**Kick-off: camera quadcopter set**

We are starting a toy camera quadcopter with its own hand-held transmitter, for a brand that sells online to first-time pilots. They will fly it indoors and in the garden, and they will crash it. The brand's returns are mostly sets broken in transit or grounded by one snapped propeller. So the buyer must be able to change the battery and the camera without tools, and a propeller with a small cross-head screwdriver.

**The craft**
- Ready to fly, it fits a 360 mm square and is at most 70 mm high.
- Flying mass is 107 g.
- Supply is 3.7 V, mean draw in flight 16 W, and one charge lasts 0.11 h. The battery charges outside the craft on the brand's USB lead, which ends in a keyed two-pole socket with shrouded pins at 2.0 mm pitch.
- At half charge, full throttle lifts at least 1.3 times the craft's weight.
- Flown level into a flat wall on any heading, no turning blade touches the wall.
- It sends live pictures to the buyer's phone over WiFi.

**The transmitter**
- Packed, it is at most 170 mm wide, 210 mm high and 75 mm deep over its controls.
- It holds the phone, 65 to 76 mm wide and up to 10 mm thick, with at least 10 N.
- It runs on ordinary AA cells (IEC R6) and reaches 30 m outdoors.
- It has two sticks, four trim keys and ten function keys.

Both must survive a 1 m drop on a hard floor.

We need 100,000 sets a year. This is a cheap product, and cost comes before finish. The maker is a toy moulder with hand assembly. Its moulds can have two side slides at most. Its benches have screwdrivers, soldering irons and hand presses, but no plastic welding.

## Design

**What a minute in the air costs**

The 16 W and the 0.11 h decide the rotors, so I start there. The ideal power to hover a given weight falls as the propeller's diameter grows. The simplest craft has 65 mm propellers straight on the motor shafts, with no gears. Against 130 mm propellers it needs about twice the shaft power, which would roughly halve the flight time. Four 130 mm propellers on a 160 mm square leave 30 mm between discs and still fit the 360 mm limit, so I take those.

They can't sit straight on a small motor. I estimate that each rotor lifts 30 g at 5,000 rpm with 2.7 mN m, and 46 g at 6,200 rpm with 4.2 mN m. A 7 x 21 mm coreless motor wound for 17,000 rpm a volt gives 9.55/17,000 = 0.56 mN m per amp. Direct drive would take 2.7/0.56 = 4.8 A in hover, and the motor is rated 2 A. One spur stage of 9 and 54 teeth, 6:1, brings the motor's share down to 0.45 mN m, or 0.8 A, and about 1 A with friction. At full speed it is 0.7 mN m, 1.25 A, and about 1.5 A with friction.

Four motors at about 1 A, with 0.35 A for camera, lights and radio, make 4.35 A, or 16 W. A 500 mAh pouch cell holds 1.85 Wh, and 1.85/16 = 0.116 h. A larger cell would give more margin, but the mass budget has no room for it.

**Keeping gears in mesh inside a thin shell**

The shells are ABS, mostly 0.9 mm thick, in an X with a seam 30 mm above the floor. Two such shells won't hold a gear centre distance of 12.6 mm if the motor sits in one and the shaft in the other. So each pod gets a nylon carrier that holds motor, bushes and shaft in one moulding. It also forms the foot, so a landing goes into nylon first. The motor is pushed into a socket with two side windows, which uses both of the slides that the maker allows.

The rotor shaft is 1.5 mm stainless 420, hardened, in two oiled bronze bushes 13.9 mm apart between centres. Torque hardly loads it; a crash does. If I allow 10 N sideways at the blades, 12.3 mm above the upper bush, the bending stress is 123/0.33 = 370 MPa. Soft 420 would be near yielding; hardened, it yields above 1,000 MPa, an ample margin for that load. Gear and pinion are acetal, module 0.4, pressed on. A nylon adapter is pressed on the shaft's top, and the propeller sits on its flats under one screw.

The gear is open from below. Three slots in each motor hood let the propeller's wash down past the motor and out there. The winding alone sheds 1.5² x 0.55 = 1.2 W at full speed. The price is that carpet fibre can reach the teeth. That stays open: a slotted cover under the gear must be tried on carpet, and the motor's heat measured with it.

**Walls and fingers**

A full ring round each rotor is the obvious guard. At the radius I want, 81.5 mm, two neighbouring rings would overlap, because the rotors stand only 160 mm apart. Four full rims would also add about 12 g. I use polypropylene arcs of about 123 degrees on three spokes, with the rim level with the blades. The arcs cover every outward direction that a flat wall can come from, and the rim's inner face is 14.6 mm from the blade tips. Between the ends of two guards there is a gap of about 114 mm on each side, where a chair leg or a finger can still reach a blade. I left it open for the mass, and longer rims wouldn't keep a finger out, since it can reach over a band 5.6 mm high. So pack and leaflet must warn the pilot to keep hands, hair and eyes away from turning blades, and the blades' blow at full speed must be tested on a dummy finger.

Each guard has two pegs and one screw, which also clamps both shells at the tip of the pod. Eight more screws close the shells from below. Snap fits would save these, but the shells must open for a motor change and stay shut in a crash.

**Cell, board and camera in the waist**

The cell slides into a bay through a door in the tail. A foam pad presses it against the door, and a tab pulls it out. Its keyed plug lies in a channel beside it, on a lead with slack enough to come out of the door. A moulded roof separates the soft pouch from the underside of the flight board. The board holds processor, gyro, radio and a MOSFET for each motor. Four stalled motors could draw 13.5 A, so a shunt lets the processor hold the total under 8.5 A; the battery's plug is rated 9 A.

The camera is a bought WiFi module in its own two-part case, which slides into rails under the belly and clicks in. Its underside is only 6 mm above the floor, so deep carpet will touch it.

**A phone on a transmitter that must still pack**

A fixed frame for a 76 mm phone would stand above 220 mm, over the packed limit. So the upper jaw sits on a 2 mm wire loop whose legs slide into the case against two springs. Closed, the jaw ends at 155 mm, below the tip of the antenna stub at 189 mm. The stub is hollow; the aerial is printed on the board.

The stroke is 86 mm. Each spring has 0.5 mm wire, a 6 mm mean diameter and 37 coils: 79,000 x 0.5⁴/(8 x 6³ x 37) = 0.077 N/mm. A 65 mm phone compresses them by 73 mm, so the pair pulls with 11.3 N, and with 13 N for a 76 mm phone. The jaw sits 19.8 mm in front of the legs, so they rub in their guides, which I expect to cost about a tenth of that. Springs this long and thin would buckle, so each runs in a plastic tube.

Four AA cells lie side by side in the back. Three would be down to 3 V near the end of their life, too little for a 3.3 V regulator. The face keys float in their holes and only stand on their switches, so the board needn't line up exactly with the face. The left stick has a friction brake on its throttle axis; the right one centres on both.

**Processes and bought parts**

At 100,000 sets a year nearly every plastic piece is moulded, with draft and thin ribs. The vents are cut along the mould's opening, so neither craft shell needs a slide. The shaft is headed from wire, and the loop is bent. Pads and panel are die-cut, and the guide tubes and shaft sleeves are cut from stock tube. Motors, bushes, cell, connectors, camera module, stick units, switches and screws are bought.

**Wires, assembly and service**

Two motor wires and two light wires run along each arm, in forks on the ribs below the seam, clear of the screws. They are soldered by hand to the board.

Lenses and light strips go into the lower shell first, then the four finished carriers, the bay's roof, the board, the cell and its door. The upper shell closes over them. Guards follow, then propellers, and the camera slides in last. A propeller change is one screw. So is a guard change, with the blades turned aside. A motor change means 16 screws to open the craft and two solder joints; the motor then pulls up out of its socket.

**Check against the brief**

The craft can't be released before the brand has answered on mass and draw, nor without the warning and the test for its blades. The model doesn't have that warning yet, and its craft is still the one of 122 g.

- Craft size: met, 323 mm square and 59 mm high over the guards.
- Mass: missed. My estimate by pieces is 122 g against 107 g; the shells and their small mouldings alone are 43 g. Shells a third thinner would save only 14 g and put the drop at risk, so I ask the brand: may the craft weigh 122 g and draw 16.4 W?
- Supply of 3.7 V: met. Mean draw: missed by 0.4 W on paper; to be tested. At 122 g each rotor lifts 30.5 g and each motor takes 1.02 A: (4 x 1.02 + 0.35) x 3.7 = 16.4 W.
- Flight time: 1.85/16.4 = 0.113 h on paper against 0.11 h, using nearly the whole cell; to be tested. If the cell gives less, it and its bay must grow, and the brand must allow that mass too.
- Lift: 6,200 rpm needs 37,200/17,000 + 6 x 3.7/13.5 = 3.8 V, more than the cell's 3.7 V. At half charge I count on 6,000 rpm and 4 x 43/122 = 1.4 times the weight against 1.3, from estimated rotor figures; to be tested. If it falls short, the craft must get lighter.
- Flat wall: clear by 81.5 - 65.1 = 16.4 mm in a slow touch, not shown for a fast hit. How far the guard bends then must be worked out and tested; if a blade reaches the wall, the spokes must be thicker.
- Drops of 1 m, craft and transmitter: to be tested.
- Live pictures: provided by the bought module; the link is to be tested.
- Battery and camera without tools, propeller with one screwdriver: met.
- Charging lead: met, the cell's plug is keyed, with two female contacts at 2.0 mm pitch.
- Transmitter size: met, 154 x 189 x 66.5 mm packed.
- Phone size: met, the jaws take 85 mm by 11.5 mm.
- Phone grip: at worst 11.3 N at the springs, but only about 10 N after friction, which leaves no margin. The springs need more preload; to be tested.
- AA cells, sticks and keys: met, with four R6 cells, two sticks, four trim keys and 2 + 4 + 2 + 2 = 10 function keys.
- Range of 30 m: to be tested.
- Two slides a mould, no welding: met, no mould needs more than the carrier's two, and pieces are screwed, pressed, snapped or glued.
- Cost and 100,000 sets a year: not costed, and the output isn't shown. Mould cavities, cycle times and assembly hours must be worked out before release.

The centre of mass also lies about 2 mm behind the rotors' centre, by estimate, so the rear motors work slightly harder.

design.py (build123d, millimetres) builds the pieces and their assembly, and ends with product, the parts list, where each made piece names the folder of its shop programs. Its other words: bodies: what moves as one, the first standing still; joins: how the copies of a body hold; joints: a tree, each at 0 in the pose drawn; after: joints that move first; holds_by: the pair that keeps a setting, or hand, or load; stops: copies that meet at the end of a range; couples: gears, screws, belts and cables; followers: pushed along until they touch; springs: their two ends; cables: drawn only; order: each copy with the way it comes from, and how far; show: about six seconds of the product at work; beside: lies by the product; limbs: a latch, tab or flap that bends as part of its piece; yearly: how many are made in a year; spec: the ratings, loads, sizes and flows of such a product; drives: what moves each axis; balances: it walks, flies, swims or balances. Part 1 of 3:

FILE: design.py
"""Toy camera quadcopter with four geared rotors, and its transmitter. The nose points to +y."""

import functools
import math

from build123d import *


BASE = (Align.CENTER, Align.CENTER, Align.MIN)
DRAFT = 1
RIB_DRAFT = 0.6

# Rotors: front left, front right, rear right, rear left. Along an arm runs u, across it v.
SPAN = 160
ARM = SPAN / math.sqrt(2)
ARM_ANGLES = (135, 45, 315, 225)
BLADE_ANGLES = (70, 105, 63, 94)
SPINS = (-1, 1, -1, 1)
FULL_RPM = 6200

# Shells. A flank's row: height, radius of the waist, half-widths at STATIONS, radius of the pod.
WALL = 0.9
SEAM = 30
STATIONS = (42, 58, 82, 92, 101)
POD_ANGLES = (108, 81, 54, 27, 0)
UPPER_FLANK = [
    (SEAM, 39.5, 17.4, 12.8, 9.8, 9.2, 11.6, 16),
    (34, 38.4, 16.3, 11.6, 8.6, 8.1, 10.6, 15.4),
    (38, 36.2, 14, 9, 5.8, 5.6, 8.4, 13.8),
    (44, 31, 8.6, 3.6, 2.4, 2.6, 4.8, 10),
]
LOWER_FLANK = [
    UPPER_FLANK[0],
    (26, 38.2, 16.1, 11.6, 8.8, 8.3, 11, 15.7),
    (22, 35.4, 13.4, 9.2, 6.6, 6.6, 10, 15.2),
    (18, 31, 9.2, 5.2, 3.6, 4.2, 8.6, 14.5),
]
SHOULDER = 33.5
POD_BOTTOM = 20  # the length of the feet
CROWN = [(24, 43.2), (41, 42), (62, 40.2), (82, 38.4), (98, 36.2), (112, SHOULDER)]
BELLY = [(26, 18.5), (50, 20), (76, 21.8), (87, 21.4), (97, POD_BOTTOM)]
CREASE_R = 1.6
DOME_R, DOME_TOP, DOME_BLEND, DOME_WALL, SPOT_D, SPOT_H = 48, 51, 5, 1.2, 9, 0.2
# The hood over a motor: height, u, half-length, half-width, and how far a wall moves each of the three in
HOOD = [
    (31, 97.6, 15.5, 8.6, 0, 1.5, 1),
    (34.5, 97.9, 12.8, 7.8, 0, 1.5, 1),
    (38, 98.8, 9.8, 7.1, 0, 1.5, 1),
    (41.5, 99.8, 7.3, 6.45, 0, 1.15, 1),
    (45.5, 100.2, 6.3, 5.9, 0.2, 1, 1),
    (48.2, 100.3, 5.7, 5.3, 0.7, 0.85, 0.85),
    (49.2, 100.3, 4.4, 4, 1, 0.5, 0.5),
]
TURRET_R, TURRET_TOP, TURRET_EDGE = 11.8, 41.6, 5
INLET_U, INLET_L, INLET_Z, INLET_PITCH, INLET_COUNT = 105.7, 6.2, 39.5, 2.7, 3  # slots in each hood, under the propeller's blades
LUG_AT, LUG_W, LUG_DEPTH = 16.9, 4, 5
VENT_U, VENT_PITCH, VENT_COUNT, VENT_W, VENT_RAKE = 60, 3.8, 5, 1.3, 70
VENT_V, VENT_L, VENT_STEP = 8, 6.2, 0.35
LOWER_VENT_U, LOWER_VENT_COUNT = 48, 3

# Thread-forming screws 1.7 and their bosses
SCREW_D, SCREW_L, CAMERA_SCREW_L, LONG_SCREW_L = 1.7, 5, 6, 8
PILOT_D, CLEAR_D, WELL_D, BOSS_D = 1.36, 2.1, 3.6, 3.6
WELL_FLOOR = 1
SHELL_SCREWS = (STATIONS[0], STATIONS[2])
FRAME_TOP, HORN_H, HORN_W, HORN_PLAY = 26.5, 1.3, 1.2, 0.5
LEAD_IN = 0.3

# The thin wires, 30 AWG, lie two by two in forks on the frames of the arms
WIRE_D, FORK_V, FORK_SLOT, FORK_TINE = 0.6, 5.2, 1.3, 1.6

# Gear stage, 6 : 1
MODULE, PINION_TEETH, GEAR_TEETH, SHIFT, BACKLASH = 0.4, 9, 54, 0.3, 0.12
RATIO = GEAR_TEETH / PINION_TEETH
CENTRES = MODULE * (PINION_TEETH + GEAR_TEETH) / 2
GEAR_Z, GEAR_FACE, GEAR_WEB, GEAR_RIM_R = 21.2, 2, 0.8, 9.4
GEAR_HUB_D, GEAR_HUB_H, GEAR_HOLE_D, GEAR_HOLE_AT = 3.4, 5.8, 4.8, 6
PINION_Z, PINION_FACE, PINION_GRIP = 20.6, 3.5, 0.05

# Coreless motor 7 x 21 with a 1 mm shaft
MOTOR_D, MOTOR_L, MOTOR_SHAFT_D, MOTOR_SHAFT_OUT = 7, 21, 1, 5
CUP_D, CUP_L, CUP_Z = 5.8, 15, 2

# Rotor shaft in two bushes ISO 2795
SHAFT_D, SHAFT_L, SHAFT_Z, KNURL_L, KNURL_GRIP = 1.5, 28, GEAR_Z, 5, 0.05
END_FLOAT, SEAT_FLOOR = 0.2, 1
SPIGOT_D, SPIGOT_L = 1.3, GEAR_HUB_H + END_FLOAT
BUSH_BORE, BUSH_D, BUSH_L, BUSH_GRIP = 1.53, 4, 2, 0.05
SLEEVE_D, SLEEVE_WALL, SLEEVE_L = 2.2, 0.3, 11.4
ADAPTER_D, ADAPTER_FLATS, ADAPTER_TOP, FLATS_Z = 4.4, 3.4, 54.8, 50.4

# Carrier
DECK = 24.5
DECK_T, MOTOR_SEAT, MOTOR_GRIP, KEEPER_GAP = 1.1, 2, 0.1, 0.2
MOTOR_Z = DECK + DECK_T
SOCKET_D, SOCKET_TOP, WINDOW_W = 9.1, 41, 5
WINDOW_ZS = (MOTOR_Z + MOTOR_SEAT, SOCKET_TOP - MOTOR_SEAT)
FIN_TOP = SHOULDER - WALL - 0.15
TOWER_D, TOWER_TOP, TOWER_BORE, WEB_TOP = 5.8, 43, 3, 39
RING_IN, RING_OUT, RING_LUG_R, PINION_ROOM = 11.3, 12.8, 13.4, 5.4
FOOT_ROOT_W, FOOT_TIP_W, FOOT_RIB_R = 15, 5, 13.8
TAIL_U, TAIL_Z, TAIL_W, TAIL_T = 90, 27.4, 5.8, 1.1
LOWER_BUSH_Z = GEAR_Z + GEAR_HUB_H + END_FLOAT
UPPER_BUSH_Z = TOWER_TOP + 0.1 - BUSH_L
ADAPTER_Z = UPPER_BUSH_Z + BUSH_L + END_FLOAT

# Propeller, built over the top of its adapter. A blade's row: radius, leading and trailing edge, pitch angle, thickness.
BLADE = [
    (0, 5.8, -5.8, 0, 1.6),
    (7, 5.8, -7, 13, 1.4),
    (14, 5.9, -11.8, 18, 1.1),
    (21, 5.9, -14.4, 19, 1),
    (29, 5.8, -13.4, 18, 1),
    (38, 5.6, -11.2, 16, 1),
    (47, 5.3, -8.8, 13, 0.95),
    (55, 4.9, -6.6, 11, 0.9),
    (61, 4, -5, 10, 0.9),
    (65, 0.6, -3.4, 10, 0.85),
]
BLADE_Z, BLADE_EDGE, CAMBER = 0.6, 0.75, 0.05
HUB_D, HUB_DOWN, HUB_UP, HUB_WEB = 6.6, 7.5, 3.1, 1

# Guard. A spoke's middle line: radius, and height over the pod's shoulder.
GUARD_R, GUARD_TOP, RIM_T, RIM_H, RIM_ANGLE = 81.5, 25.5, 1.8, 5.6, 61.3
SPOKE = [(13.6, 1.7), (24, 1.75), (42, 2.7), (60.6, 6.1), (73.3, 13.2), (GUARD_R - RIM_T / 2, 22.4)]
SPOKE_ANGLE, SPOKE_LEAN, SPOKE_W, WEB_R, WEB_T = 60, 0.57, 2.5, 5, 1.1
COLLAR_IN, COLLAR_OUT, COLLAR_H, COLLAR_ANGLE, GUARD_SEAT = 12.1, 15, 3.4, 69, 1.1
PEG_D, PEG_L, PEG_AT, PEG_ANGLE = 1.7, 2.2, 13.4, 48

# Lights under the arms
LENS_U, LENS_L, LENS_W, LENS_H, LENS_WALL, LENS_TOP = 67.5, 19, 8, 5.8, 0.8, 26.2
LENS_SCREW_U = 53.5
STRIP_L, STRIP_W, STRIP_T, STRIP_END = 26, 7, 0.6, 3

# Battery bay, cell and door
# The cell lies between a foam pad and the door; its plug and the slack of the lead lie in a channel beside it.
BAY_W, BAY_H, BAY_BOTTOM, BAY_REAR = 31.8, 9.7, 17, -36.5
BAY_FLOOR = BAY_BOTTOM + WALL
BAY_TOP = BAY_FLOOR + BAY_H
DOOR_Y, DOOR_Z, DOOR_T, DOOR_PEG_D, DOOR_SWING, DOOR_STOP = -34, 28.8, 1.8, 2.1, 92, 0.7
DOOR_H = DOOR_Z - BAY_FLOOR - 0.2
CELL_L, CELL_W, CELL_H, CELL_ROOM = 43, 25, 8.5, 26.2  # pouch cell 852540 with its protection board
PULL_L, PULL_W, PULL_T = 20, 6, 0.3
CELL_REAR = DOOR_Y + DOOR_T / 2 + 2 * PULL_T
CELL_X, CELL_Y = (BAY_W - CELL_ROOM) / 2, CELL_REAR + CELL_L / 2
FOAM_W, FOAM_H, FOAM_T, FOAM_SQUEEZE, PAD_R = 22, 8, 5, 1.3, 1
BAY_FRONT = CELL_REAR + CELL_L + FOAM_T - FOAM_SQUEEZE
DIVIDER_X, DIVIDER_REAR, DIVIDER_H = BAY_W / 2 - CELL_ROOM - WALL / 2, -26, 7
ROOF_T, ROOF_REAR, ROOF_SLOT_Y, ROOF_SLOT_W, ROOF_SLOT_L = 1.05, DOOR_Y + 3.2, -24, 4.4, 8
LATCH_ROOT, LATCH_TIP, LATCH_H, LATCH_OUT, LATCH_GAP, LATCH_BEND = -12, 4.5, 1.7, 2.6, 1.5, 4
BARB_W, BARB_H = 3, 0.8
BARB_X = LATCH_TIP - BARB_W / 2
PLUG_X, PLUG_Y, CELL_WIRE_D = -13.2, -13, 1.3
PLUG_SIZE, PLUG_PITCH, PLUG_GRIP = (3.8, 6.4, 7), 2, 5
PLUG_Z = BAY_FLOOR + PLUG_SIZE[1] / 2

# Flight board
BOARD_W, BOARD_L, BOARD_T, BOARD_Z = 48, 38, 0.8, 29
BOARD_HOLES = [(x, y) for x in (-19.5, 19.5) for y in (-8.5, 8.5)]
SWITCH_X, SWITCH_TRAVEL, SWITCH_LEVER, SWITCH_REACH = 19.5, 2, 1.5, 10
SOCKET_X, SOCKET_SIZE, SOCKET_PITCH, SOCKET_RIB = -20, (5.1, 7.4, 11.7), 2.54, 1.5  # header Molex SL 171971
MOTOR_PADS = [(22.3, 12.6), (22.3, 15.2)]
LIGHT_PADS = [(21.4, 17.5), (19.2, 17.5)]
CELL_PADS = [(-6, -16), (-10.4, -16)]
AERIAL_PAD = (0, 17.4)
STRIP_PADS = [(7.5, 2), (4.5, 2)]

# Camera, in rails under the bay
CAMERA_W, CAMERA_L, CAMERA_WALL, CAMERA_BOTTOM, CAMERA_TAIL = 25, 50, 1.05, 6, -36.5
CAMERA_Y = CAMERA_TAIL + CAMERA_L / 2
LID_T = 1.2
LID_Z = BAY_BOTTOM - 0.1 - LID_T
CAMERA_H = LID_Z - CAMERA_BOTTOM
CAMERA_SCREWS, MODULE_Z, MODULE_T, LENS_Z, LENS_HOLE = (-19, 12), 3.2, 0.8, 5.2, 5
RAIL_W, RAIL_Y, RAIL_L, RAIL_LIP = 28.2, -3, 22, 1.4
CLICK_Y, CLICK_L, CLICK_W, CLICK_H = 3.5, 13, 7, 0.8
LEAD_NOTCH_Y, LEAD_NOTCH_W, LEAD_NOTCH_H, LENS_SEAT = -11.5, 2.2, 3, CAMERA_L / 2 - 4.6

TX_LEAN = 25
TX_WALL, TX_FACE = 1.6, 13
TX_BACK, TX_BACK_EDGE, HEAD_BACK = 30, 12, 22
TX_OUTLINE = [(76, 0, 19), (77, 129, 17), (34, 139, 60)]  # x, y, corner radius
TX_HEAD = [(20, 97, 6), (28.5, 126, 20), (26.5, 144, 5)]
TX_FACE_EDGE, HEAD_FACE, HEAD_EDGE = 9, 17.5, 4
STICK_X, STICK_Y, STICK_Z, STICK_TILT, THROTTLE = 47, 102, -0.5, 23, 20
BEZEL_R, BEZEL_Z, DISH_R, DISH_Z, STICK_HOLE_R = 27.5, 16, 20.5, 10.5, 11.6
BALL_R, BALL_RIM, STICK_D, STICK_NECK, STICK_L = 14.5, 3.5, 9.4, 6.6, 37
LEVER_D, LEVER_L, STICK_SOCKET = 4, 14, 8
EYE_Y, EYE_D, EYE_BORE, EYE_H = 118, 15, 9, 2.5
PANEL_W, PANEL_H, PANEL_R, PANEL_Y, PANEL_T = 73, 56, 2, 40, 0.4
BUTTON_X, BUTTON_YS, BUTTON_DS, KEY_RISE = 47, (56.5, 42, 27.5), (11, 9, 9), 2.6
TRIM_X, TRIM_Y, TRIM_L, TRIM_W, TRIM_PITCH = 26, 75.5, 6.2, 5, 7.8
LONG_KEY_X, LONG_KEY_Y, LONG_KEY_L = 13, 91, 9
SLIDER_Y, SLIDER_W, SLIDER_L, SLIDER_H, SLIDER_TRAVEL, SLIDER_LEVER = 84.5, 11, 22, 3.2, 3, 2
GRIP_X, GRIP_YS, GRIP_D = (59.5, 63.5), range(24, 60, 8), 2.4
CHEEK_X, CHEEK_TOP, CHEEK_R, CHEEK_H, CHEEK_SLOPE = 54.5, 71, 12, 1.4, 35
BROW_W, BROW_L, BROW_Y, BROW_H, BROW_DOT_X = 34, 8, 133, 0.6, 13.5
SHIELD = [(12, 104, 4), (15, 127.5, 3)]
TIP_DIMPLE_D = 3
SHOULDER_X, SHOULDER_L, SHOULDER_W, SHOULDER_RISE = 53, 17, 6.6, 1.8
LOOP_D, LOOP_X, LOOP_Z, LOOP_TOP, LOOP_KNEE, LOOP_R = 2, 38.5, 3.8, 151, 4, 4
CLIP_L, CLIP_H, CLIP_T = 47, 11, 16
CLIP_SLIT_W, CLIP_SLIT_L, CLIP_MOUTH_W, CLIP_MOUTH_L, CLIP_PLAY = 1.2, 5, 3.4, 1, 0.15
LIP_L, LIP_H, LIP_T = 40, 4, 1.5
# The phone holder draws out against two springs, for phones up to 85 x 11.5 mm. It grips one of 72 mm with 12 N, between rubber pads
HOLDER_STROKE, JAW_W, JAW_DEPTH, PAD_L, PAD_W, PAD_T = 86, 12.8, 4, 38, 9, 1
LEG_Z, LEG_FOOT, LEG_HOLE = -16, 7, 2.3
SPRING_SEAT, SPRING_L, SPRING_FREE, SPRING_D, SPRING_WIRE, SPRING_COILS = 124, 112, 122, 6.5, 0.5, 37
SHOE_D, SHOE_NOSE_D, SHOE_GRIP, SHOE_SEAT = 6.7, 4.8, 0.08, 8
TUBE_D, TUBE_WALL, TUBE_L, SADDLE_YS = 9, 1, 116.5, (20, 100)
AERIAL_D, AERIAL_L, AERIAL_Z, AERIAL_Y, AERIAL_FOOT_D, AERIAL_SPIGOT = 9, 31, -11, 158, 12.5, 7.6
TX_BOARD_Z, TX_BOARD_T, TX_BOARD = -7.5, 1.6, [(60, 20), (60, 127), (44, 131), (34, 128)]
TACT_BODY, TACT_H, PLUNGER_D, KEY_FOOT_D, KEY_CORE_D, KEY_TRAVEL, KEY_PLAY = 3.6, 17, 3.5, 4.7, 2, 0.25, 0.25
KEY_GRIP, KEY_FLOAT, SHOULDER_PLAY, EAR_W, EAR_L = 2.5, 0.3, 0.5, 3, 1.2
TX_POSTS = [(s * x, y) for x, y in ((56, 49), (47, 82), (18, 112)) for s in (-1, 1)]
TX_SCREWS = [(s * x, y) for x, y in ((65, 18), (66, 75), (16, 134)) for s in (-1, 1)]
TX_SCREW_D, TX_SCREW_L, TX_PILOT_D, TX_CLEAR_D, TX_BOSS_D, TX_WELL_D = 2.2, 8, 1.76, 2.7, 4.4, 4.8
TX_NEST = 1.2  # the front's bosses nest in the back's
AA_D, AA_L, AA_PITCH, AA_Y, AA_Z, AA_ROOM = 14.3, 50.3, 16.2, 56, -21.05, 56  # IEC R6 cells
CONTACT_W, CONTACT_H, CONTACT_T, CONTACT_SLOT, CONTACT_PIP, TAB_D = 12, 14.7, 0.4, 1.1, 1.6, 2
COVER_W, COVER_L, COVER_Y, COVER_SLIDE, COVER_CLICK = 82, 76, 56, 3, 34.5
HOOK_W, HOOK_L, HOOK_Z, HOOKS = 5, 1.6, 2 * TX_WALL + 0.2, [(x, y) for x in (-36.6, 36.6) for y in (-26, 16)]

AA_FLOOR = AA_Z + CONTACT_H / 2
HOOK_REACH = COVER_SLIDE - 0.4
BUTTON_FLANGE = TX_FACE - TX_WALL - KEY_FLOAT - TX_BOARD_Z - TACT_H
BUTTONS = [(s * BUTTON_X, y, d) for y, d in zip(BUTTON_YS, BUTTON_DS) for s in (-1, 1)]
TRIM_KEYS = [Pos(side * TRIM_X + s * TRIM_PITCH / 2, TRIM_Y) for side in (-1, 1) for s in (-1, 1)]
LONG_KEYS = [Pos(s * LONG_KEY_X, LONG_KEY_Y) * Rot(0, 0, 90) for s in (-1, 1)]
TOP_SLOPE = math.atan2(TX_OUTLINE[2][1] - TX_OUTLINE[1][1], TX_OUTLINE[1][0] - TX_OUTLINE[2][0])
SHOULDER_Y = TX_OUTLINE[1][1] + (TX_OUTLINE[1][0] - SHOULDER_X) * math.tan(TOP_SLOPE)
SHOULDERS = [Pos(s * SHOULDER_X, SHOULDER_Y) * Rot(0, 0, -s * math.degrees(TOP_SLOPE)) for s in (-1, 1)]
SHOULDER_Z, SIDE_SETBACK, SIDE_REACH = TX_BOARD_Z + 3.8, 10.4, 9.6  # switch PTS645V..83, from the middle of its pads
HEAD_TOP, LIP_Z = TX_HEAD[-1][1], CLIP_T / 2 + 0.3
SHOE_H, SHOE_NOSE_L = SPRING_SEAT - SPRING_L - LEG_FOOT, SPRING_L - HOLDER_STROKE
AA_XS = [(k - 1.5) * AA_PITCH for k in range(4)]
CONTACT_Y = AA_ROOM / 2 + CONTACT_SLOT / 2
TWIN_SLOTS = [(-AA_PITCH, AA_Y + CONTACT_Y), (0, AA_Y - CONTACT_Y), (AA_PITCH, AA_Y + CONTACT_Y)]
END_SLOTS = [(x, AA_Y - CONTACT_Y) for x in (AA_XS[0], AA_XS[3])]


def tan(degrees):
    return math.tan(math.radians(degrees))


def polar(r, degrees):
    return r * math.cos(math.radians(degrees)), r * math.sin(math.radians(degrees))


def rod(d, z0, z1, mode=Mode.ADD):
    """A plain round between two heights."""
    with Locations((0, 0, min(z0, z1))):
        Cylinder(d / 2, abs(z1 - z0), align=BASE, mode=mode)


def pillar(d, root, tip, mode=Mode.ADD, draft=RIB_DRAFT):
    """A boss or core pin: d at its tip, with draft toward its root."""
    radii = (d / 2 + abs(tip - root) * tan(draft), d / 2)
    with Locations((0, 0, min(root, tip))):
        Cone(*(radii if root < tip else radii[::-1]), abs(tip - root), align=BASE, mode=mode)


def block(w, l, z0, z1, mode=Mode.ADD):
    """A plain box between two heights."""
    with Locations((0, 0, min(z0, z1))):
        Box(w, l, abs(z1 - z0), align=BASE, mode=mode)


def rib(w, l, root, tip, mode=Mode.ADD):
    """A rib or pocket: w x l at its tip, with draft toward its root."""
    grow = 2 * abs(tip - root) * tan(RIB_DRAFT)
    add(Solid.make_loft([Pos(0, 0, z) * Wire.make_rect(w + g, l + g) for z, g in ((root, grow), (tip, 0))], ruled=True), mode=mode)


def lead_in(d, z, inward, size=LEAD_IN):
    """The chamfer at the mouth of a bore d that runs up (1) or down (-1) from the height z."""
    with Locations(Pos(0, 0, z) * Rot(90 - 90 * inward, 0, 0)):
        Cone(d / 2 + size, d / 2 - size, 2 * size, align=BASE, mode=Mode.SUBTRACT)


def gusset(*points):
    """A rib with draft that stands along x, from the corners of its side (x, z)."""
    heights = [z for x, z in points]
    with BuildPart() as web:
        with BuildSketch(Plane.XZ):
            Polygon(points, align=None)
        extrude(amount=WALL, both=True)
        rib(SPAN, WALL, min(heights) - 1, max(heights) + 1, Mode.INTERSECT)
    add(web.part)


def on_arms(u):
    return PolarLocations(u, 4, 45)


def corners(half, inset=0):
    """A symmetric outline from the corners of its right half (x, y, radius), moved in by inset."""
    points = [*half, *((-x, y, r) for x, y, r in half[::-1])]
    with BuildSketch() as plan:
        Polygon([p[:2] for p in points], align=None)
        for x, y, r in points:
            fillet(plan.vertices().sort_by_distance((x, y, 0))[0], r)
        if inset:
            offset(amount=-inset)
    return plan.sketch


def pad(plan, root, tip, edge):
    """An outline drawn out from root to tip with draft, its far edge rounded."""
    with BuildPart(mode=Mode.PRIVATE) as solid:
        extrude(Pos(0, 0, root) * plan, abs(tip - root), dir=(0, 0, tip - root), taper=DRAFT)
        fillet(solid.faces().sort_by(Axis.Z)[-1 if tip > root else 0].edges(), edge)
    return solid.part


# The craft's shells


def outline(z, waist, *widths):
    """The X-shaped outline at one height: each arm is one curve from waist to waist, round its pod."""
    pod = [(ARM + x, y) for x, y in (polar(widths[-1], a) for a in POD_ANGLES)]
    half = [polar(waist, 45), *zip(STATIONS, widths), *pod]
    points = [Vector(u, -v, z) for u, v in half] + [Vector(u, v, z) for u, v in half[-2::-1]]
    run = [0, 18, 35, 59, 69, 78.5, 86.5, 94, 101.5, 109, 116.5]
    run += [2 * run[-1] - s for s in run[-2::-1]]
    arm = Edge.make_spline(points, [Vector(*polar(1, 45)), Vector(*polar(1, 135))], parameters=run, scale=False)
    return Face(Wire([arm.rotate(Axis.Z, a) for a in sorted(ARM_ANGLES)]))


def flank(rows, inset):
    """The outlines of a flank, moved in square to its surface."""
    for k, (z, *sizes) in enumerate(rows):
        a, b = rows[max(k - 1, 0)], rows[min(k + 1, len(rows) - 1)]
        leans = [(q - p) / (b[0] - a[0]) for p, q in zip(a[1:], b[1:])]
        tapers = (0, 0.42, 0.2, 0.1, 0, 0.55, 0)
        yield outline(z, *(s - inset * math.hypot(1, lean, taper) for s, lean, taper in zip(sizes, leans, tapers)))


def lid_profile(line, shift, to):
    """The section under the crown or over the belly, about the middle of the craft."""
    line = [(r, z + shift) for r, z in line]
    with BuildSketch(Plane.XZ) as section:
        with BuildLine():
            Spline(line, tangents=[(1, 0), (1, 0)])
            Polyline(line[-1], (SPAN, line[-1][1]), (SPAN, to), (0, to), (0, line[0][1]), line[0])
        make_face()
    return section.sketch


@functools.cache
def hull(side, inset):
    """The X above (1) or below (-1) the seam: a leaning flank under the crown or over the belly, with a rounded crease."""
    rows, line = (UPPER_FLANK, CROWN) if side > 0 else (LOWER_FLANK, BELLY)
    with BuildPart() as body:
        loft(list(flank(rows, inset)))
        revolve(lid_profile(line, -side * inset, SEAM - side * 5), Axis.Z, mode=Mode.INTERSECT)
        flanks = body.faces().filter_by(GeomType.BSPLINE)
        fillet([e for f in flanks for e in f.edges() if min(abs(v.Z - SEAM) for v in e.vertices()) > 1], CREASE_R - inset)
    return body.part


@functools.cache
def upper_skin(inset=0):
    """The upper shell as a solid; with an inset, the room inside it."""
    with BuildPart() as hood:
        for z, u, a, b, dz, da, db in HOOD:
            with BuildSketch(Plane.XY.offset(z - inset * dz)):
                with Locations((u, 0)):
                    Ellipse(a - inset * da, b - inset * db)
        loft()
    with BuildPart() as turret:
        with Locations((ARM, 0, SHOULDER - 2)):
            Cone(TURRET_R + 0.2 - inset, TURRET_R - 0.9 - inset, TURRET_TOP - inset - SHOULDER + 2, align=BASE)
        fillet(turret.edges().sort_by(Axis.Z)[-1], TURRET_EDGE - inset)
    with BuildPart() as skin:
        add(hull(1, inset))
        with Locations((0, 0, DOME_TOP - DOME_R)):
            Sphere(DOME_R - inset * DOME_WALL / WALL, arc_size1=55, align=Align.NONE)
        fillet(skin.faces().filter_by(GeomType.SPHERE).edges().sort_by(Axis.Z)[0], DOME_BLEND + inset)
        with on_arms(0):
            add(turret.part)
            add(hood.part)
    return skin.part


def lugs(z):
    """The screw lugs at the tips of the pods."""
    with BuildSketch(Plane.XY.offset(z)) as plan:
        with on_arms(ARM + LUG_AT - LUG_W / 2):
            SlotCenterToCenter(LUG_W, LUG_W)
    return plan.sketch


def vents(u, count):
    """A row of raked slots in both flanks of each arm."""
    with on_arms(u):
        with Locations(*[Pos(k * VENT_PITCH, s * (VENT_V - k * VENT_STEP)) * Rot(0, 0, s * VENT_RAKE) for k in range(count) for s in (-1, 1)]):
            SlotOverall(VENT_L, VENT_W)


def hood_slots():
    """What is cut from the outer side of each hood. The propeller's wash goes in there, down past the motor, and out by the open gear."""
    with BuildPart() as slots:
        with BuildSketch(Plane.XY.offset(INLET_Z)):
            with on_arms(INLET_U):
                with GridLocations(0, INLET_PITCH, 1, INLET_COUNT):
                    Rectangle(INLET_L, VENT_W)
        extrude(amount=DOME_TOP - INLET_Z, taper=-DRAFT)
    return slots.part


@functools.cache
def make_upper_shell():
    with BuildPart() as room:
        add(upper_skin(WALL))
        for u in SHELL_SCREWS:
            with on_arms(u):
                pillar(BOSS_D, TURRET_TOP + 2, SEAM, Mode.SUBTRACT)
        # Keepers over the door's pegs
        with Locations(*[(s * (BAY_W + WALL) / 2, DOOR_Y - 4.5) for s in (-1, 1)]):
            rib(WALL, 13, TURRET_TOP, SEAM, Mode.SUBTRACT)
        # A rib across each hood keeps the motor down in its socket
        with on_arms(ARM - CENTRES):
            rib(WALL, 2 * MOTOR_D, DOME_TOP, MOTOR_Z + MOTOR_L + KEEPER_GAP, Mode.SUBTRACT)
    with BuildPart() as shell:
        add(upper_skin())
        extrude(lugs(SEAM), SHOULDER - SEAM, taper=DRAFT)
        rod(SPOT_D, DOME_TOP - WALL / 2, DOME_TOP + SPOT_H)
        add(room.part, mode=Mode.SUBTRACT)
        for u, (_, crown) in zip(SHELL_SCREWS, CROWN[1::2]):
            with on_arms(u):
                pillar(PILOT_D - 0.15, SEAM, crown - WALL - 0.2, Mode.SUBTRACT)
        with BuildSketch(Plane.XY.offset(SEAM - 1)):
            with on_arms(ARM):
                Circle(TOWER_D / 2 + 0.3)
                with Locations((LUG_AT, 0)):
                    Circle(CLEAR_D / 2)
            vents(VENT_U, VENT_COUNT)
        extrude(amount=TURRET_TOP - SEAM + 2, mode=Mode.SUBTRACT)
        add(hood_slots(), mode=Mode.SUBTRACT)
        with on_arms(ARM):
            with Locations(*[polar(PEG_AT, s * PEG_ANGLE) for s in (-1, 1)]):
                rod(PEG_D + 0.2, SHOULDER - 2, SHOULDER + 1, Mode.SUBTRACT)
    return shell.part


@functools.cache
def lower_skin(inset=0):
    """The lower shell as a solid, with the box of the battery bay; with an inset, the room inside it."""
    with BuildPart() as skin:
        add(hull(-1, inset))
        with Locations((0, (BAY_FRONT + WALL - inset + BAY_REAR) / 2)):
            rib(BAY_W + 2 * (WALL - inset), BAY_FRONT + WALL - inset - BAY_REAR, BAY_TOP - 2, BAY_BOTTOM + inset)
    return skin.part


@functools.cache
def make_lower_shell():
    bay_l = BAY_FRONT - BAY_REAR
    with BuildPart() as room:
        add(hull(-1, WALL))
        # Bay walls, and the cheeks that carry the door
        with Locations((0, BAY_FRONT + WALL - (bay_l + 10) / 2)):
            rib(BAY_W + 2 * WALL + 0.2, bay_l + 10.2, BAY_BOTTOM, BAY_TOP, Mode.SUBTRACT)
        with Locations((0, DOOR_Y - 5)):
            rib(BAY_W + 2 * WALL + 0.3, 16, BAY_BOTTOM, SEAM, Mode.SUBTRACT)
        # Screw wells, each in a frame across the arm
        for u in SHELL_SCREWS:
            half = UPPER_FLANK[0][2 + STATIONS.index(u)]
            with on_arms(u):
                pillar(WELL_D + 2 * WALL, BAY_BOTTOM, SEAM, Mode.SUBTRACT)
                rib(0.8, 2 * half + 2, BAY_BOTTOM, FRAME_TOP, Mode.SUBTRACT)
                with GridLocations(0, 2 * half - WALL - HORN_PLAY - HORN_W, 1, 2):
                    rib(0.8, WALL + HORN_PLAY + HORN_W, FRAME_TOP, SEAM, Mode.SUBTRACT)
                # Forks hold the wires down and away from the screws
                rib(0.8, 2 * (FORK_V - FORK_SLOT / 2), FRAME_TOP, SEAM - WELL_FLOOR, Mode.SUBTRACT)
                with GridLocations(0, 2 * FORK_V + FORK_SLOT + FORK_TINE, 1, 2):
                    rib(0.8, FORK_TINE, FRAME_TOP, SEAM - WELL_FLOOR, Mode.SUBTRACT)
        # Posts of the carriers, the lights and the board
        with on_arms(TAIL_U):
            pillar(BOSS_D, BAY_BOTTOM, TAIL_Z, Mode.SUBTRACT)
        with on_arms(LENS_SCREW_U):
            pillar(BOSS_D, BAY_BOTTOM, LENS_TOP - LENS_WALL, Mode.SUBTRACT)
        with Locations(*BOARD_HOLES):
            pillar(BOSS_D, BAY_BOTTOM, BAY_TOP, Mode.SUBTRACT)
        with Locations(*[(x - math.copysign(BOSS_D / 2 + 0.3, x), y) for x, y in BOARD_HOLES]):
            rib(BOSS_D / 2, BOSS_D - 1, BAY_BOTTOM, BAY_TOP, Mode.SUBTRACT)
    with BuildPart() as shell:
        add(lower_skin())
        extrude(lugs(SEAM), LUG_DEPTH, dir=(0, 0, -1), taper=DRAFT)
        add(room.part, mode=Mode.SUBTRACT)
        # The bay, open at the tail
        with Locations((0, BAY_FRONT - (bay_l + 12) / 2)):
            rib(BAY_W, bay_l + 12, SEAM + 1, BAY_FLOOR, Mode.SUBTRACT)
        # The divider between cell and plug, with a round nose, and the door's stop
        with BuildSketch(Plane.XY.offset(BAY_FLOOR)):
            with Locations((DIVIDER_X, (DIVIDER_REAR + BAY_FRONT + WALL / 2) / 2)):
                SlotOverall(BAY_FRONT + WALL / 2 - DIVIDER_REAR, WALL + 0.1, rotation=90)
        extrude(amount=DIVIDER_H, taper=RIB_DRAFT)
        with Locations((-BAY_W / 2, DOOR_Y + DOOR_T / 2 + 0.65)):
            rib(2 * DOOR_STOP, WALL, BAY_FLOOR, BAY_FLOOR + DIVIDER_H)
        with Locations((0, DOOR_Y)):
            block(BAY_W + 2 * WALL + 0.8, DOOR_PEG_D + 0.2, DOOR_Z - DOOR_PEG_D / 2 - 0.1, SEAM + 1, Mode.SUBTRACT)
        with Locations((BARB_X, DOOR_Y)):
            block(BARB_W + 1, DOOR_T + 0.3, BAY_BOTTOM - 1, BAY_FLOOR, Mode.SUBTRACT)
        # Camera rails, cored through windows in the floor, and the hole that the camera clicks into
        rail_z = LID_Z - 0.1
        with Locations(*[(s * (RAIL_W + WALL - RAIL_LIP) / 2, RAIL_Y - WALL / 2) for s in (-1, 1)]):
            block(RAIL_LIP + WALL, RAIL_L + WALL, rail_z - WALL, BAY_BOTTOM)
        with Locations(*[(s * (RAIL_W - RAIL_LIP) / 2, RAIL_Y) for s in (-1, 1)]):
            block(RAIL_LIP, RAIL_L, rail_z, BAY_FLOOR, Mode.SUBTRACT)
        with Locations((0, CAMERA_Y + CLICK_Y)):
            block(CLICK_W + 1, 2.4, BAY_BOTTOM - 1, BAY_FLOOR, Mode.SUBTRACT)
        # Horns that set the upper shell in place
        for u in SHELL_SCREWS:
            half = UPPER_FLANK[0][2 + STATIONS.index(u)]
            with on_arms(u):
                with GridLocations(0, 2 * (half - WALL - HORN_PLAY) - HORN_W, 1, 2):
                    block(0.8, HORN_W, SEAM, SEAM + HORN_H)
                pillar(WELL_D, BAY_BOTTOM, SEAM - WELL_FLOOR, Mode.SUBTRACT)
                rod(CLEAR_D, SEAM - WELL_FLOOR, SEAM, Mode.SUBTRACT)
        for u, top, depth in ((TAIL_U, TAIL_Z, 4.9), (LENS_SCREW_U, LENS_TOP - LENS_WALL, 4.2), (ARM + LUG_AT, SEAM, 4.1)):
            with on_arms(u):
                rod(PILOT_D, top - depth, top, Mode.SUBTRACT)
        with Locations(*BOARD_HOLES):
            rod(PILOT_D, BAY_TOP - 7, BAY_TOP, Mode.SUBTRACT)
        # Openings for gears and feet, lenses, air, the switch and the camera's socket
        with BuildSketch(Plane.XY.offset(BAY_BOTTOM)):
            with on_arms(ARM):
                Circle(RING_OUT + 0.1)
                with Locations((-CENTRES, 0)):
                    Circle(PINION_ROOM / 2 + 0.3)
                with Locations((RING_OUT, 0)):
                    Rectangle(2 * (FOOT_RIB_R - RING_OUT) + 0.3, WALL + 0.7)
            with on_arms(LENS_U):
                SlotOverall(LENS_L + 0.3, LENS_W + 0.3)
            with Locations((SWITCH_X, 0)):
                Rectangle(2.6, 2.6 + SWITCH_TRAVEL)
            with Locations((SOCKET_X - SOCKET_RIB / 2 - 0.1, 0)):
                RectangleRounded(SOCKET_SIZE[0] + SOCKET_RIB + 0.8, SOCKET_SIZE[1] + 1, 0.5)
            vents(LOWER_VENT_U, LOWER_VENT_COUNT)
        extrude(amount=FRAME_TOP - 1.5 - BAY_BOTTOM, mode=Mode.SUBTRACT)
    return shell.part


def make_bay_roof():
    """Lies on the bay's walls, between cell and board; the board's screws pass through its bosses"""
    with BuildPart() as roof:
        with BuildSketch():
            with Locations((0, (ROOF_REAR + BAY_FRONT + WALL) / 2)):
                Rectangle(BAY_W + 2 * WALL, BAY_FRONT + WALL - ROOF_REAR)
            with Locations(*[(x - math.copysign(BOSS_D / 2, x), y) for x, y in BOARD_HOLES]):
                SlotCenterToCenter(BOSS_D, BOSS_D + 1)
            with Locations((PLUG_X - ROOF_SLOT_W / 2, ROOF_SLOT_Y)):
                RectangleRounded(2 * ROOF_SLOT_W, ROOF_SLOT_L, 1, mode=Mode.SUBTRACT)
        extrude(amount=ROOF_T)
        chamfer(roof.faces().sort_by(Axis.Y)[0].edges().sort_by(Axis.Z)[0], LEAD_IN)
        with Locations(*BOARD_HOLES):
            rod(BOSS_D + 0.4, 0, BOARD_Z - BAY_TOP)
            rod(CLEAR_D, 0, BOARD_Z - BAY_TOP, Mode.SUBTRACT)
    return roof.part


def make_cell_pad():
    """Self-adhesive foam on the bay's front wall, at its free thickness: it presses the cell against the door"""
    with BuildPart() as foam:
        with BuildSketch():
            RectangleRounded(FOAM_W, FOAM_H, PAD_R)
        extrude(amount=FOAM_T)
    return foam.part


def make_battery_door():
    """Hangs on two pegs. Its lower edge is a spring with a barb that drops into the bay's floor."""
    w = BAY_W - 0.4
    with BuildPart() as door:
        block(w, DOOR_T, -DOOR_H, DOOR_PEG_D / 2)
        Cylinder(DOOR_PEG_D / 2, w + 2 * (WALL + 0.2), rotation=(0, 90, 0))
        with Locations(((LATCH_ROOT + LATCH_TIP) / 2, 0)):
            block(LATCH_TIP - LATCH_ROOT, DOOR_T, LATCH_H - DOOR_H, LATCH_H + LATCH_GAP - DOOR_H, Mode.SUBTRACT)
        with Locations((LATCH_TIP + LATCH_GAP / 2, 0)):
            block(LATCH_GAP, DOOR_T, -DOOR_H, LATCH_H + LATCH_GAP - DOOR_H, Mode.SUBTRACT)
        # The spring stands out as a ledge for the fingernail, from a pad at its root
        with BuildSketch(Plane.XZ.offset(DOOR_T / 2)):
            with Locations((-w / 2, -DOOR_H)):
                for end, height in ((LATCH_TIP, LATCH_H), (LATCH_ROOT, LATCH_H + LATCH_GAP / 2)):
                    Rectangle(end + w / 2, height, align=Align.MIN)
        extrude(amount=LATCH_OUT, taper=DRAFT)
        with BuildSketch(Plane.YZ.offset(BARB_X)):
            with Locations((-DOOR_T / 2, -DOOR_H)):
                Polygon((0, 0), (0, -BARB_H), (0.4, -BARB_H), (DOOR_T, 0), align=None)
        extrude(amount=BARB_W / 2, both=True)
    return door.part


# The rotor drive


def teeth(count, shift, thinning):
    """The outline of an involute spur gear, with a tooth on +x."""
    pitch = MODULE * count / 2
    base, tip, root = pitch * math.cos(math.radians(20)), pitch + MODULE * (1 + shift), pitch - MODULE * (1.25 - shift)
    involute = lambda r: math.tan(a := math.acos(min(base / r, 1))) - a
    half = lambda r: math.degrees((MODULE * (math.pi / 2 + 2 * shift * tan(20)) - thinning) / (2 * pitch) + involute(pitch) - involute(r))
    radii = (root, (root + tip) / 2, tip)
    with BuildSketch() as wheel:
        with BuildLine():
            for at in (360 * k / count for k in range(count)):
                ThreePointArc([polar(r, at - half(r)) for r in radii])
                Line(polar(tip, at - half(tip)), polar(tip, at + half(tip)))
                ThreePointArc([polar(r, at + half(r)) for r in radii[::-1]])
                Line(polar(root, at + half(root)), polar(root, at + 360 / count - half(root)))
        make_face()
    return wheel.sketch


def make_main_gear():
    """Pressed on until the shaft meets the floor of its seat."""
    with BuildPart() as gear:
        extrude(teeth(GEAR_TEETH, -SHIFT, BACKLASH), GEAR_FACE)
        rod(2 * GEAR_RIM_R, GEAR_WEB, GEAR_FACE, Mode.SUBTRACT)
        pillar(GEAR_HUB_D, 0, GEAR_HUB_H)
        rod(GEAR_HUB_D, -SEAT_FLOOR, 0)
        with PolarLocations(GEAR_HOLE_AT, 5):
            rod(GEAR_HOLE_D, 0, GEAR_WEB, Mode.SUBTRACT)
        rod(SPIGOT_D - KNURL_GRIP, 0, GEAR_HUB_H, Mode.SUBTRACT)
        lead_in(SPIGOT_D - KNURL_GRIP, GEAR_HUB_H, -1)
    return gear.part


def make_pinion():
    with BuildPart() as pinion:
        extrude(teeth(PINION_TEETH, SHIFT, 0.02), PINION_FACE)
        rod(MOTOR_SHAFT_D - PINION_GRIP, 0, PINION_FACE, Mode.SUBTRACT)
        lead_in(MOTOR_SHAFT_D - PINION_GRIP, 0, 1)
        lead_in(MOTOR_SHAFT_D - PINION_GRIP, PINION_FACE, -1)
    return pinion.part


def make_rotor_shaft():
    """Hardened, ground where it runs, and knurled at both ends. The gear's end is stepped down, so that its knurl passes the bushes."""
    with BuildPart() as shaft:
        rod(SPIGOT_D, 0, SPIGOT_L)
        rod(SHAFT_D, SPIGOT_L, SHAFT_L)
        rims = shaft.edges().filter_by(GeomType.CIRCLE).sort_by(Axis.Z)
        chamfer([rims[0], rims[-1]], LEAD_IN)
    return shaft.part


def make_shaft_sleeve():
    with BuildPart() as sleeve:
        rod(SLEEVE_D, 0, SLEEVE_L)
        rod(SLEEVE_D - 2 * SLEEVE_WALL, 0, SLEEVE_L, Mode.SUBTRACT)
    return sleeve.part


def make_propeller_adapter():
    """A floor parts the shaft's seat from the screw's pilot. With the floor in the gear, it sets the rotor's end float."""
    length, seat = ADAPTER_TOP - ADAPTER_Z, SHAFT_Z + SHAFT_L - ADAPTER_Z
    with BuildPart() as adapter:
        pillar(ADAPTER_D, 0, length)
        with GridLocations(0, ADAPTER_FLATS + 1, 1, 2):
            block(ADAPTER_D, 1, FLATS_Z - ADAPTER_Z, length, Mode.SUBTRACT)
        chamfer(adapter.faces().sort_by(Axis.Z)[-1].edges(), 0.3)
        rod(PILOT_D, seat + SEAT_FLOOR, length, Mode.SUBTRACT)
        rod(SHAFT_D - KNURL_GRIP, 0, seat, Mode.SUBTRACT)
        lead_in(SHAFT_D - KNURL_GRIP, 0, 1)
    return adapter.part


@functools.cache
def make_carrier():
    """Motor socket, shaft tower, gear ring, foot and tail in one, of nylon for the motor's heat, the bushes' oil and the landings.

    Its origin lies on the floor under the rotor.
    """
    tail_x, ring = TAIL_U - ARM, (DECK - POD_BOTTOM) * tan(DRAFT)
    leans = [(ring + POD_BOTTOM * tan(RIB_DRAFT), 0), (ring, POD_BOTTOM), (0, DECK), (0, MOTOR_Z)]
    with BuildPart() as carrier:
        with BuildSketch(Plane.XZ):
            Polygon(*[(RING_OUT - lean, z) for lean, z in leans], *[(RING_IN + lean, z) for lean, z in leans[::-1]], align=None)
        revolve(axis=Axis.Z)
        with BuildPart(mode=Mode.INTERSECT):
            block(3 * RING_OUT, 3 * RING_OUT, POD_BOTTOM, MOTOR_Z)
            with BuildSketch(Plane.YZ) as foot:
                Polygon((-FOOT_TIP_W / 2, 0), (FOOT_TIP_W / 2, 0), (FOOT_ROOT_W / 2, POD_BOTTOM), (-FOOT_ROOT_W / 2, POD_BOTTOM), align=None)
                fillet(foot.vertices().group_by(Axis.Y)[0], 2.4)
            extrude(amount=RING_OUT + 1)
        # The rib of the foot keys the carrier in the pod; four lugs rest on the pod's floor
        gusset((RING_OUT - 0.6, DECK), (RING_OUT - 0.6, 4), (RING_OUT, 4), (FOOT_RIB_R - 0.1, POD_BOTTOM - 3), (FOOT_RIB_R, DECK))
        with PolarLocations(RING_LUG_R - 0.6, 4, 45):
            rib(1.2, 1.4, DECK, POD_BOTTOM + WALL)
        with Locations((-CENTRES, 0)):
            pillar(PINION_ROOM, POD_BOTTOM, DECK, Mode.SUBTRACT)
            pillar(SOCKET_D, DECK, SOCKET_TOP, draft=DRAFT)
        pillar(TOWER_D, DECK, TOWER_TOP)
        with PolarLocations((RING_IN + 2.6) / 2, 3, -90, 270):
            block(RING_IN - 1.8, 2.4, DECK, MOTOR_Z)
        # A fin over the foot takes thrust and landings up into the pod's shoulder
        gusset((0, DECK), (RING_OUT - 0.1, DECK), (RING_OUT - 0.3, FIN_TOP), (RING_IN - 0.7, FIN_TOP), (RING_IN - 3, TAIL_Z), (TOWER_D / 2 - 0.5, SEAM), (0, SEAM))
        with Locations((-CENTRES / 2, 0)):
            rib(CENTRES - 4, WALL, DECK, WEB_TOP)
        with BuildSketch(Plane.XY.offset(TAIL_Z)):
            with Locations(((tail_x - CENTRES) / 2, 0)):
                SlotCenterToCenter(-CENTRES - tail_x, TAIL_W)
        extrude(amount=TAIL_T, taper=2 * DRAFT)
        gusset((tail_x + 2.2, TAIL_Z), (-CENTRES, TAIL_Z), (-CENTRES, SEAM + 3), (tail_x + 5, SEAM + 1), (tail_x + 2.2, TAIL_Z + TAIL_T))
        with Locations((tail_x, 0)):
            rod(CLEAR_D, TAIL_Z, SEAM, Mode.SUBTRACT)
        # The motor is gripped by straight bands under and over the windows; only the posts between them have draft
        with BuildPart(mode=Mode.SUBTRACT):
            with Locations((-CENTRES, 0)):
                pillar(MOTOR_D + 0.1, SOCKET_TOP, WINDOW_ZS[0])
                block(WINDOW_W, 2 * MOTOR_D, MOTOR_Z, SOCKET_TOP, Mode.SUBTRACT)
        with Locations((-CENTRES, 0)):
            rod(MOTOR_D - MOTOR_GRIP, MOTOR_Z, SOCKET_TOP, Mode.SUBTRACT)
            pillar(PINION_ROOM, MOTOR_Z, DECK, Mode.SUBTRACT, 3 * DRAFT)
            block(WINDOW_W, 2 * MOTOR_D, *WINDOW_ZS, Mode.SUBTRACT)
        # Bush seats at both ends of the tower
        pillar(TOWER_BORE, TOWER_TOP, LOWER_BUSH_Z, Mode.SUBTRACT)
        pillar(BUSH_D + 0.1, DECK, LOWER_BUSH_Z, Mode.SUBTRACT)
        rod(BUSH_D - BUSH_GRIP, DECK, LOWER_BUSH_Z + BUSH_L, Mode.SUBTRACT)
        rod(BUSH_D - BUSH_GRIP, UPPER_BUSH_Z, TOWER_TOP, Mode.SUBTRACT)
    return carrier.part


def blade_stations():
    """Both blades from tip to tip: x, the edges' y, the slope across, the thickness."""
    rows = [(r, trail, lead, tan(angle), t) for r, lead, trail, angle, t in BLADE]
    return [(-r, -lead, -trail, -slope, t) for r, trail, lead, slope, t in rows[:0:-1]] + rows


def camber_line(y0, y1, slope, y):
    """The height of a blade's mean line."""
    return BLADE_Z + slope * y + 4 * CAMBER * (y - y0) * (y1 - y) / (y1 - y0)


@functools.cache
def make_propeller_ccw():
    sections = []
    for x, y0, y1, slope, t in blade_stations():
        lines = [[Vector(x, y, camber_line(y0, y1, slope, y) + side * h / 2) for y, h in ((y0, BLADE_EDGE), ((y0 + y1) / 2, t), (y1, BLADE_EDGE))] for side in (1, -1)]
        edges = [Edge.make_spline(lines[0]), Edge.make_line(lines[0][2], lines[1][2]), Edge.make_spline(lines[1][::-1]), Edge.make_line(lines[1][0], lines[0][0])]
        sections.append(Face(Wire(edges)))
    with BuildPart() as propeller:
        pillar(HUB_D, HUB_WEB, -HUB_DOWN)
        pillar(HUB_D + 0.15, HUB_WEB, HUB_UP)
        fillet(propeller.edges().sort_by(Axis.Z)[-1], 0.4)
        loft(sections)
        with BuildPart(mode=Mode.SUBTRACT):
            pillar(ADAPTER_D + 0.15, -HUB_DOWN, 0)
            with GridLocations(0, ADAPTER_FLATS + 1.1, 1, 2):
                block(HUB_D, 1, FLATS_Z - ADAPTER_TOP + 0.4, 0, Mode.SUBTRACT)
        rod(CLEAR_D, 0, HUB_WEB, Mode.SUBTRACT)
        rod(WELL_D, HUB_WEB, HUB_UP, Mode.SUBTRACT)
    return propeller.part


def make_propeller_cw():
    with BuildPart() as propeller:
        add(mirror(make_propeller_ccw(), Plane.XZ, mode=Mode.PRIVATE))
    return propeller.part


def arc_bar(r, z, w, h, edge, angle):
    """A bar of w x h with rounded edges and ends, bent round the z axis to both sides of +x."""
    with BuildPart() as bar:
        with BuildSketch(Plane.XZ.rotated((0, 0, -angle))) as section:
            with Locations((r, z)):
                Trapezoid(w, h, 90 - 1.5 * DRAFT, 90)
            fillet(section.vertices(), edge)
        revolve(axis=Axis.Z, revolution_arc=2 * angle)
        fillet([e for end in bar.faces().filter_by(GeomType.PLANE) if abs(end.normal_at().Z) < 0.5 for e in end.edges()], 0.8 * edge)
    return bar.part


def spoke_line(shift=0):
    """The middle line of a guard's spoke, in the plane XZ, moved square to itself by shift."""
    line = Edge.make_spline([Vector(r, 0, z) for r, z in SPOKE], [Vector(1, 0, 0), Vector(SPOKE_LEAN, 0, 1)])
    places = [k / 8 for k in range(9)]
    return Edge.make_spline([line @ t + (line % t).cross(Vector(0, shift, 0)) for t in places], [line % 0, line % 1])


@functools.cache
def make_guard():
    """An arc on three spokes, with webs in its corners. Its origin lies on the rotor's axis, level with the pod's shoulder."""
    rim_r, line = GUARD_R - RIM_T / 2, spoke_line()
    with BuildPart() as spoke:
        for t, thickness in ((0, COLLAR_H - 0.2), (1, RIM_T)):
            with BuildSketch(Plane(line @ t, x_dir=(0, 1, 0), z_dir=line % t)):
                RectangleRounded(SPOKE_W, thickness, 0.75)
        sweep(path=line, multisection=True)
    with BuildSketch() as plan:
        Circle(rim_r + 2)
        Circle(rim_r - 0.3, mode=Mode.SUBTRACT)
        Circle(COLLAR_OUT + 2)
        with PolarLocations(GUARD_R / 2, 3, -SPOKE_ANGLE, 3 * SPOKE_ANGLE):
            Rectangle(GUARD_R, SPOKE_W - 1)
        Polygon((0, 0), polar(2 * SPAN, -SPOKE_ANGLE), polar(2 * SPAN, SPOKE_ANGLE), align=None, mode=Mode.INTERSECT)
        fillet([v for w in plan.face().inner_wires() for v in w.vertices() if math.hypot(v.X, v.Y) > GUARD_R / 2], WEB_R)
        Circle(rim_r - 2 * WEB_R, mode=Mode.SUBTRACT)
    over, under = spoke_line(WEB_T / 2), spoke_line(-WEB_T / 2)
    with BuildPart() as guard:
        revolve(Face(Wire([over, Edge.make_line(over @ 1, under @ 1), under, Edge.make_line(under @ 0, over @ 0)])), Axis.Z)
        extrude(plan.sketch, GUARD_TOP, mode=Mode.INTERSECT)
        with PolarLocations(0, 3, -SPOKE_ANGLE, 3 * SPOKE_ANGLE):
            add(spoke.part)
        add(arc_bar(rim_r, GUARD_TOP - RIM_H / 2, RIM_T, RIM_H, 0.75, RIM_ANGLE))
        add(arc_bar((COLLAR_IN + COLLAR_OUT) / 2, COLLAR_H / 2, COLLAR_OUT - COLLAR_IN, COLLAR_H, 0.5, COLLAR_ANGLE))
        with Locations(*[polar(PEG_AT, s * PEG_ANGLE) for s in (-1, 1)]):
            pillar(PEG_D - 0.05, 0, -PEG_L)
        with Locations((LUG_AT, 0)):
            rod(WELL_D + 2 * WALL, 0, COLLAR_H)
            rod(CLEAR_D, 0, GUARD_SEAT, Mode.SUBTRACT)
            rod(WELL_D, GUARD_SEAT, COLLAR_H + 1, Mode.SUBTRACT)
    return guard.part

# Lights, board and camera


def make_lens():
    """A trough that stands out under the arm; its tab is screwed down with the LED strip. The rim lies at z = 0."""
    tab = LENS_SCREW_U - LENS_U
    with BuildPart() as lens:
        with BuildSketch():
            SlotOverall(LENS_L, LENS_W)
        extrude(amount=-LENS_H, taper=DRAFT)
        fillet(lens.faces().sort_by(Axis.Z)[0].edges(), 2.6)
        offset(amount=-LENS_WALL, openings=lens.faces().sort_by(Axis.Z)[-1])
        with BuildSketch():
            with Locations((tab + 3, 0)):
                SlotCenterToCenter(6, 5.4)
            SlotOverall(LENS_L - LENS_WALL, LENS_W - LENS_WALL, mode=Mode.SUBTRACT)
            with Locations((tab, 0)):
                Circle(CLEAR_D / 2, mode=Mode.SUBTRACT)
        extrude(amount=-LENS_WALL)
    return lens.part


def make_led_strip():
    with BuildPart() as strip:
        with BuildSketch():
            with Locations((STRIP_L / 2 - STRIP_END, 0)):
                Rectangle(STRIP_L, STRIP_W)
            Circle(CLEAR_D / 2, mode=Mode.SUBTRACT)
        extrude(amount=STRIP_T)
    return strip.part


def make_flight_board():
    with BuildPart() as board:
        with BuildSketch():
            RectangleRounded(BOARD_W, BOARD_L, 1.5)
            with Locations(*BOARD_HOLES):
                Circle(CLEAR_D / 2, mode=Mode.SUBTRACT)
        extrude(amount=BOARD_T)
    return board.part


def camera_skin(inset=0):
    """The camera's case as a solid; with an inset, the room inside it."""
    return pad(corners([(CAMERA_W / 2, -CAMERA_L / 2, 2.6), (CAMERA_W / 2, CAMERA_L / 2, 2.6)], inset), CAMERA_H, inset, 1.6 - inset)


def make_camera_case():
    with BuildPart() as case:
        add(camera_skin())
        add(camera_skin(CAMERA_WALL), mode=Mode.SUBTRACT)
        with Locations(*[(0, y) for y in CAMERA_SCREWS]):
            pillar(WELL_D + 2 * CAMERA_WALL, CAMERA_WALL / 2, MODULE_Z)
            pillar(WELL_D, 0, MODULE_Z - WELL_FLOOR, Mode.SUBTRACT)
            rod(CLEAR_D, 0, MODULE_Z, Mode.SUBTRACT)
        with Locations((0, CAMERA_L / 2, LENS_Z)):
            Cone(LENS_HOLE / 2 - 0.4, LENS_HOLE / 2 + 0.4, 4, rotation=(-90, 0, 0), mode=Mode.SUBTRACT)
        with Locations((-CAMERA_W / 2, LEAD_NOTCH_Y)):
            block(4, LEAD_NOTCH_W, CAMERA_H - LEAD_NOTCH_H, CAMERA_H, Mode.SUBTRACT)
        # Vents under the WiFi board
        with Locations((0, sum(CAMERA_SCREWS) / 2)):
            with GridLocations(CAMERA_W / 2 - 2, 3, 2, 8):
                block(8, 1.4, 0, CAMERA_WALL, Mode.SUBTRACT)
    return case.part


def make_camera_lid():
    """Its ears slide into the rails, and the pip on its tongue clicks into the belly; a ramp of 55 degrees lets it go again."""
    with BuildPart() as lid:
        with BuildSketch():
            RectangleRounded(CAMERA_W, CAMERA_L, 2.6)
            with Locations((0, RAIL_Y - CAMERA_Y + 0.1)):
                Rectangle(RAIL_W - 0.3, RAIL_L)
            with Locations((0, CLICK_Y - CLICK_L / 2 + 2)):
                Rectangle(CLICK_W + 2, CLICK_L + 1, mode=Mode.SUBTRACT)
            with Locations((0, CLICK_Y - CLICK_L / 2 + 1.5)):
                Rectangle(CLICK_W, CLICK_L)
        extrude(amount=LID_T)
        with BuildSketch(Plane.YZ):
            with Locations((CLICK_Y, LID_T)):
                Polygon((-1.1, 0), (1.1, 0), (0.55, CLICK_H), (0.1, CLICK_H), align=None)
        extrude(amount=CLICK_W / 2, both=True)
        with Locations(*[(0, y) for y in CAMERA_SCREWS]):
            pillar(BOSS_D, 0, MODULE_Z + MODULE_T - CAMERA_H)
            rod(PILOT_D, MODULE_Z + MODULE_T - CAMERA_H, 0, Mode.SUBTRACT)
        with GridLocations(CAMERA_W - 2 * CAMERA_WALL - LID_T - 0.3, CAMERA_L - 16, 2, 2):
            block(LID_T, 5, -1.4, 0)
        # A lug grips the lead in the notch of the case
        with Locations((0.7 - CAMERA_W / 2, LEAD_NOTCH_Y)):
            block(1.2, LEAD_NOTCH_W - 0.3, WIRE_D - LEAD_NOTCH_H, 0)
    return lid.part


# Bought parts of the craft


def make_screw(d, length):
    """Pan-head screw for plastics, with a cross recess."""
    head_d, head_h = 1.9 * d, 0.83 * d
    with BuildPart() as screw:
        rod(head_d, 0, head_h)
        fillet(screw.edges().sort_by(Axis.Z)[-1], 0.35 * d)
        rod(d, 0.8 * d - length, 0)
        with Locations((0, 0, -length)):
            Cone(0.09 * d, d / 2, 0.8 * d, align=BASE)
        with PolarLocations(0, 2, 0, 180):
            block(d, 0.22 * d, head_h / 2, head_h, Mode.SUBTRACT)
    return screw.part


def make_bush():
    with BuildPart() as bush:
        rod(BUSH_D, 0, BUSH_L)
        chamfer(bush.edges().filter_by(GeomType.CIRCLE), 0.2)
        rod(BUSH_BORE, 0, BUSH_L, Mode.SUBTRACT)
    return bush.part


def make_motor():
    """Can and magnet; the shaft's end is at z = 0."""
    with BuildPart() as motor:
        rod(MOTOR_D, 0, MOTOR_L)
        chamfer(motor.edges().filter_by(GeomType.CIRCLE), 0.3)
        rod(CUP_D + 0.3, CUP_Z, CUP_Z + CUP_L + 1.2, Mode.SUBTRACT)
        rod(CUP_D - 1, CUP_Z, CUP_Z + CUP_L - 0.2)
        rod(MOTOR_SHAFT_D + 0.04, 0, CUP_Z + CUP_L, Mode.SUBTRACT)
    return motor.part


def make_motor_rotor():
    """Shaft and cup winding."""
    with BuildPart() as rotor:
        rod(CUP_D, CUP_Z + 0.2, CUP_Z + CUP_L + 1)
        rod(CUP_D - 0.7, CUP_Z, CUP_Z + CUP_L, Mode.SUBTRACT)
        rod(MOTOR_SHAFT_D, -MOTOR_SHAFT_OUT, CUP_Z + CUP_L)
        chamfer(rotor.edges().sort_by(Axis.Z)[0], 0.15)
    return rotor.part


def make_battery():
    """A pouch cell with a pull tab of tape, which lies folded over its rear end and springs out when the door opens."""
    with BuildPart() as cell:
        block(CELL_W, CELL_L, 0, CELL_H)
        fillet(cell.edges().filter_by(Axis.Y), 1.6)
        with Locations((0, -CELL_L / 2 - 1.5 * PULL_T, CELL_H / 2)):
            Box(PULL_L, PULL_T, PULL_W)
            with Locations((PULL_L / 2 - 1, PULL_T)):
                Box(2, PULL_T, PULL_W)
    return cell.part


def keyed(w, l):
    """The section of a plug: two corners are cut off, so that it goes in one way only."""
    cut = 0.4 * w
    return [(-w / 2, -l / 2), (w / 2 - cut, -l / 2), (w / 2, cut - l / 2), (w / 2, l / 2 - cut), (w / 2 - cut, l / 2), (-w / 2, l / 2)]


def make_header(w, l, h, pitch, ridge=0):
    """A keyed two-pole socket that stands on z = 0, with its pins deep in the shroud."""
    with BuildPart() as header:
        with Locations((-ridge / 2, 0)):
            block(w + ridge, l, 0, h)
        with BuildSketch(Plane.XY.offset(2)):
            Polygon(keyed(w - 1, l - 1), align=None)
        extrude(amount=h, mode=Mode.SUBTRACT)
        with GridLocations(0, pitch, 1, 2):
            rod(0.8, 2, h - 1.5)
    return header.part


def make_plug(w, l, h, pitch):
    """The plug for that socket, in its place: its contacts lie sunk in their bores, and its grip stands out of the shroud."""
    with BuildPart() as plug:
        with BuildSketch(Plane.XY.offset(2)):
            Polygon(keyed(w - 0.98, l - 0.98), align=None)
        extrude(amount=h - 2)
        chamfer(plug.faces().sort_by(Axis.Z)[0].edges(), LEAD_IN)
        block(w, l, h, h + PLUG_GRIP)
        with GridLocations(0, pitch, 1, 2):
            rod(0.8, 2, h, Mode.SUBTRACT)
    return plug.part
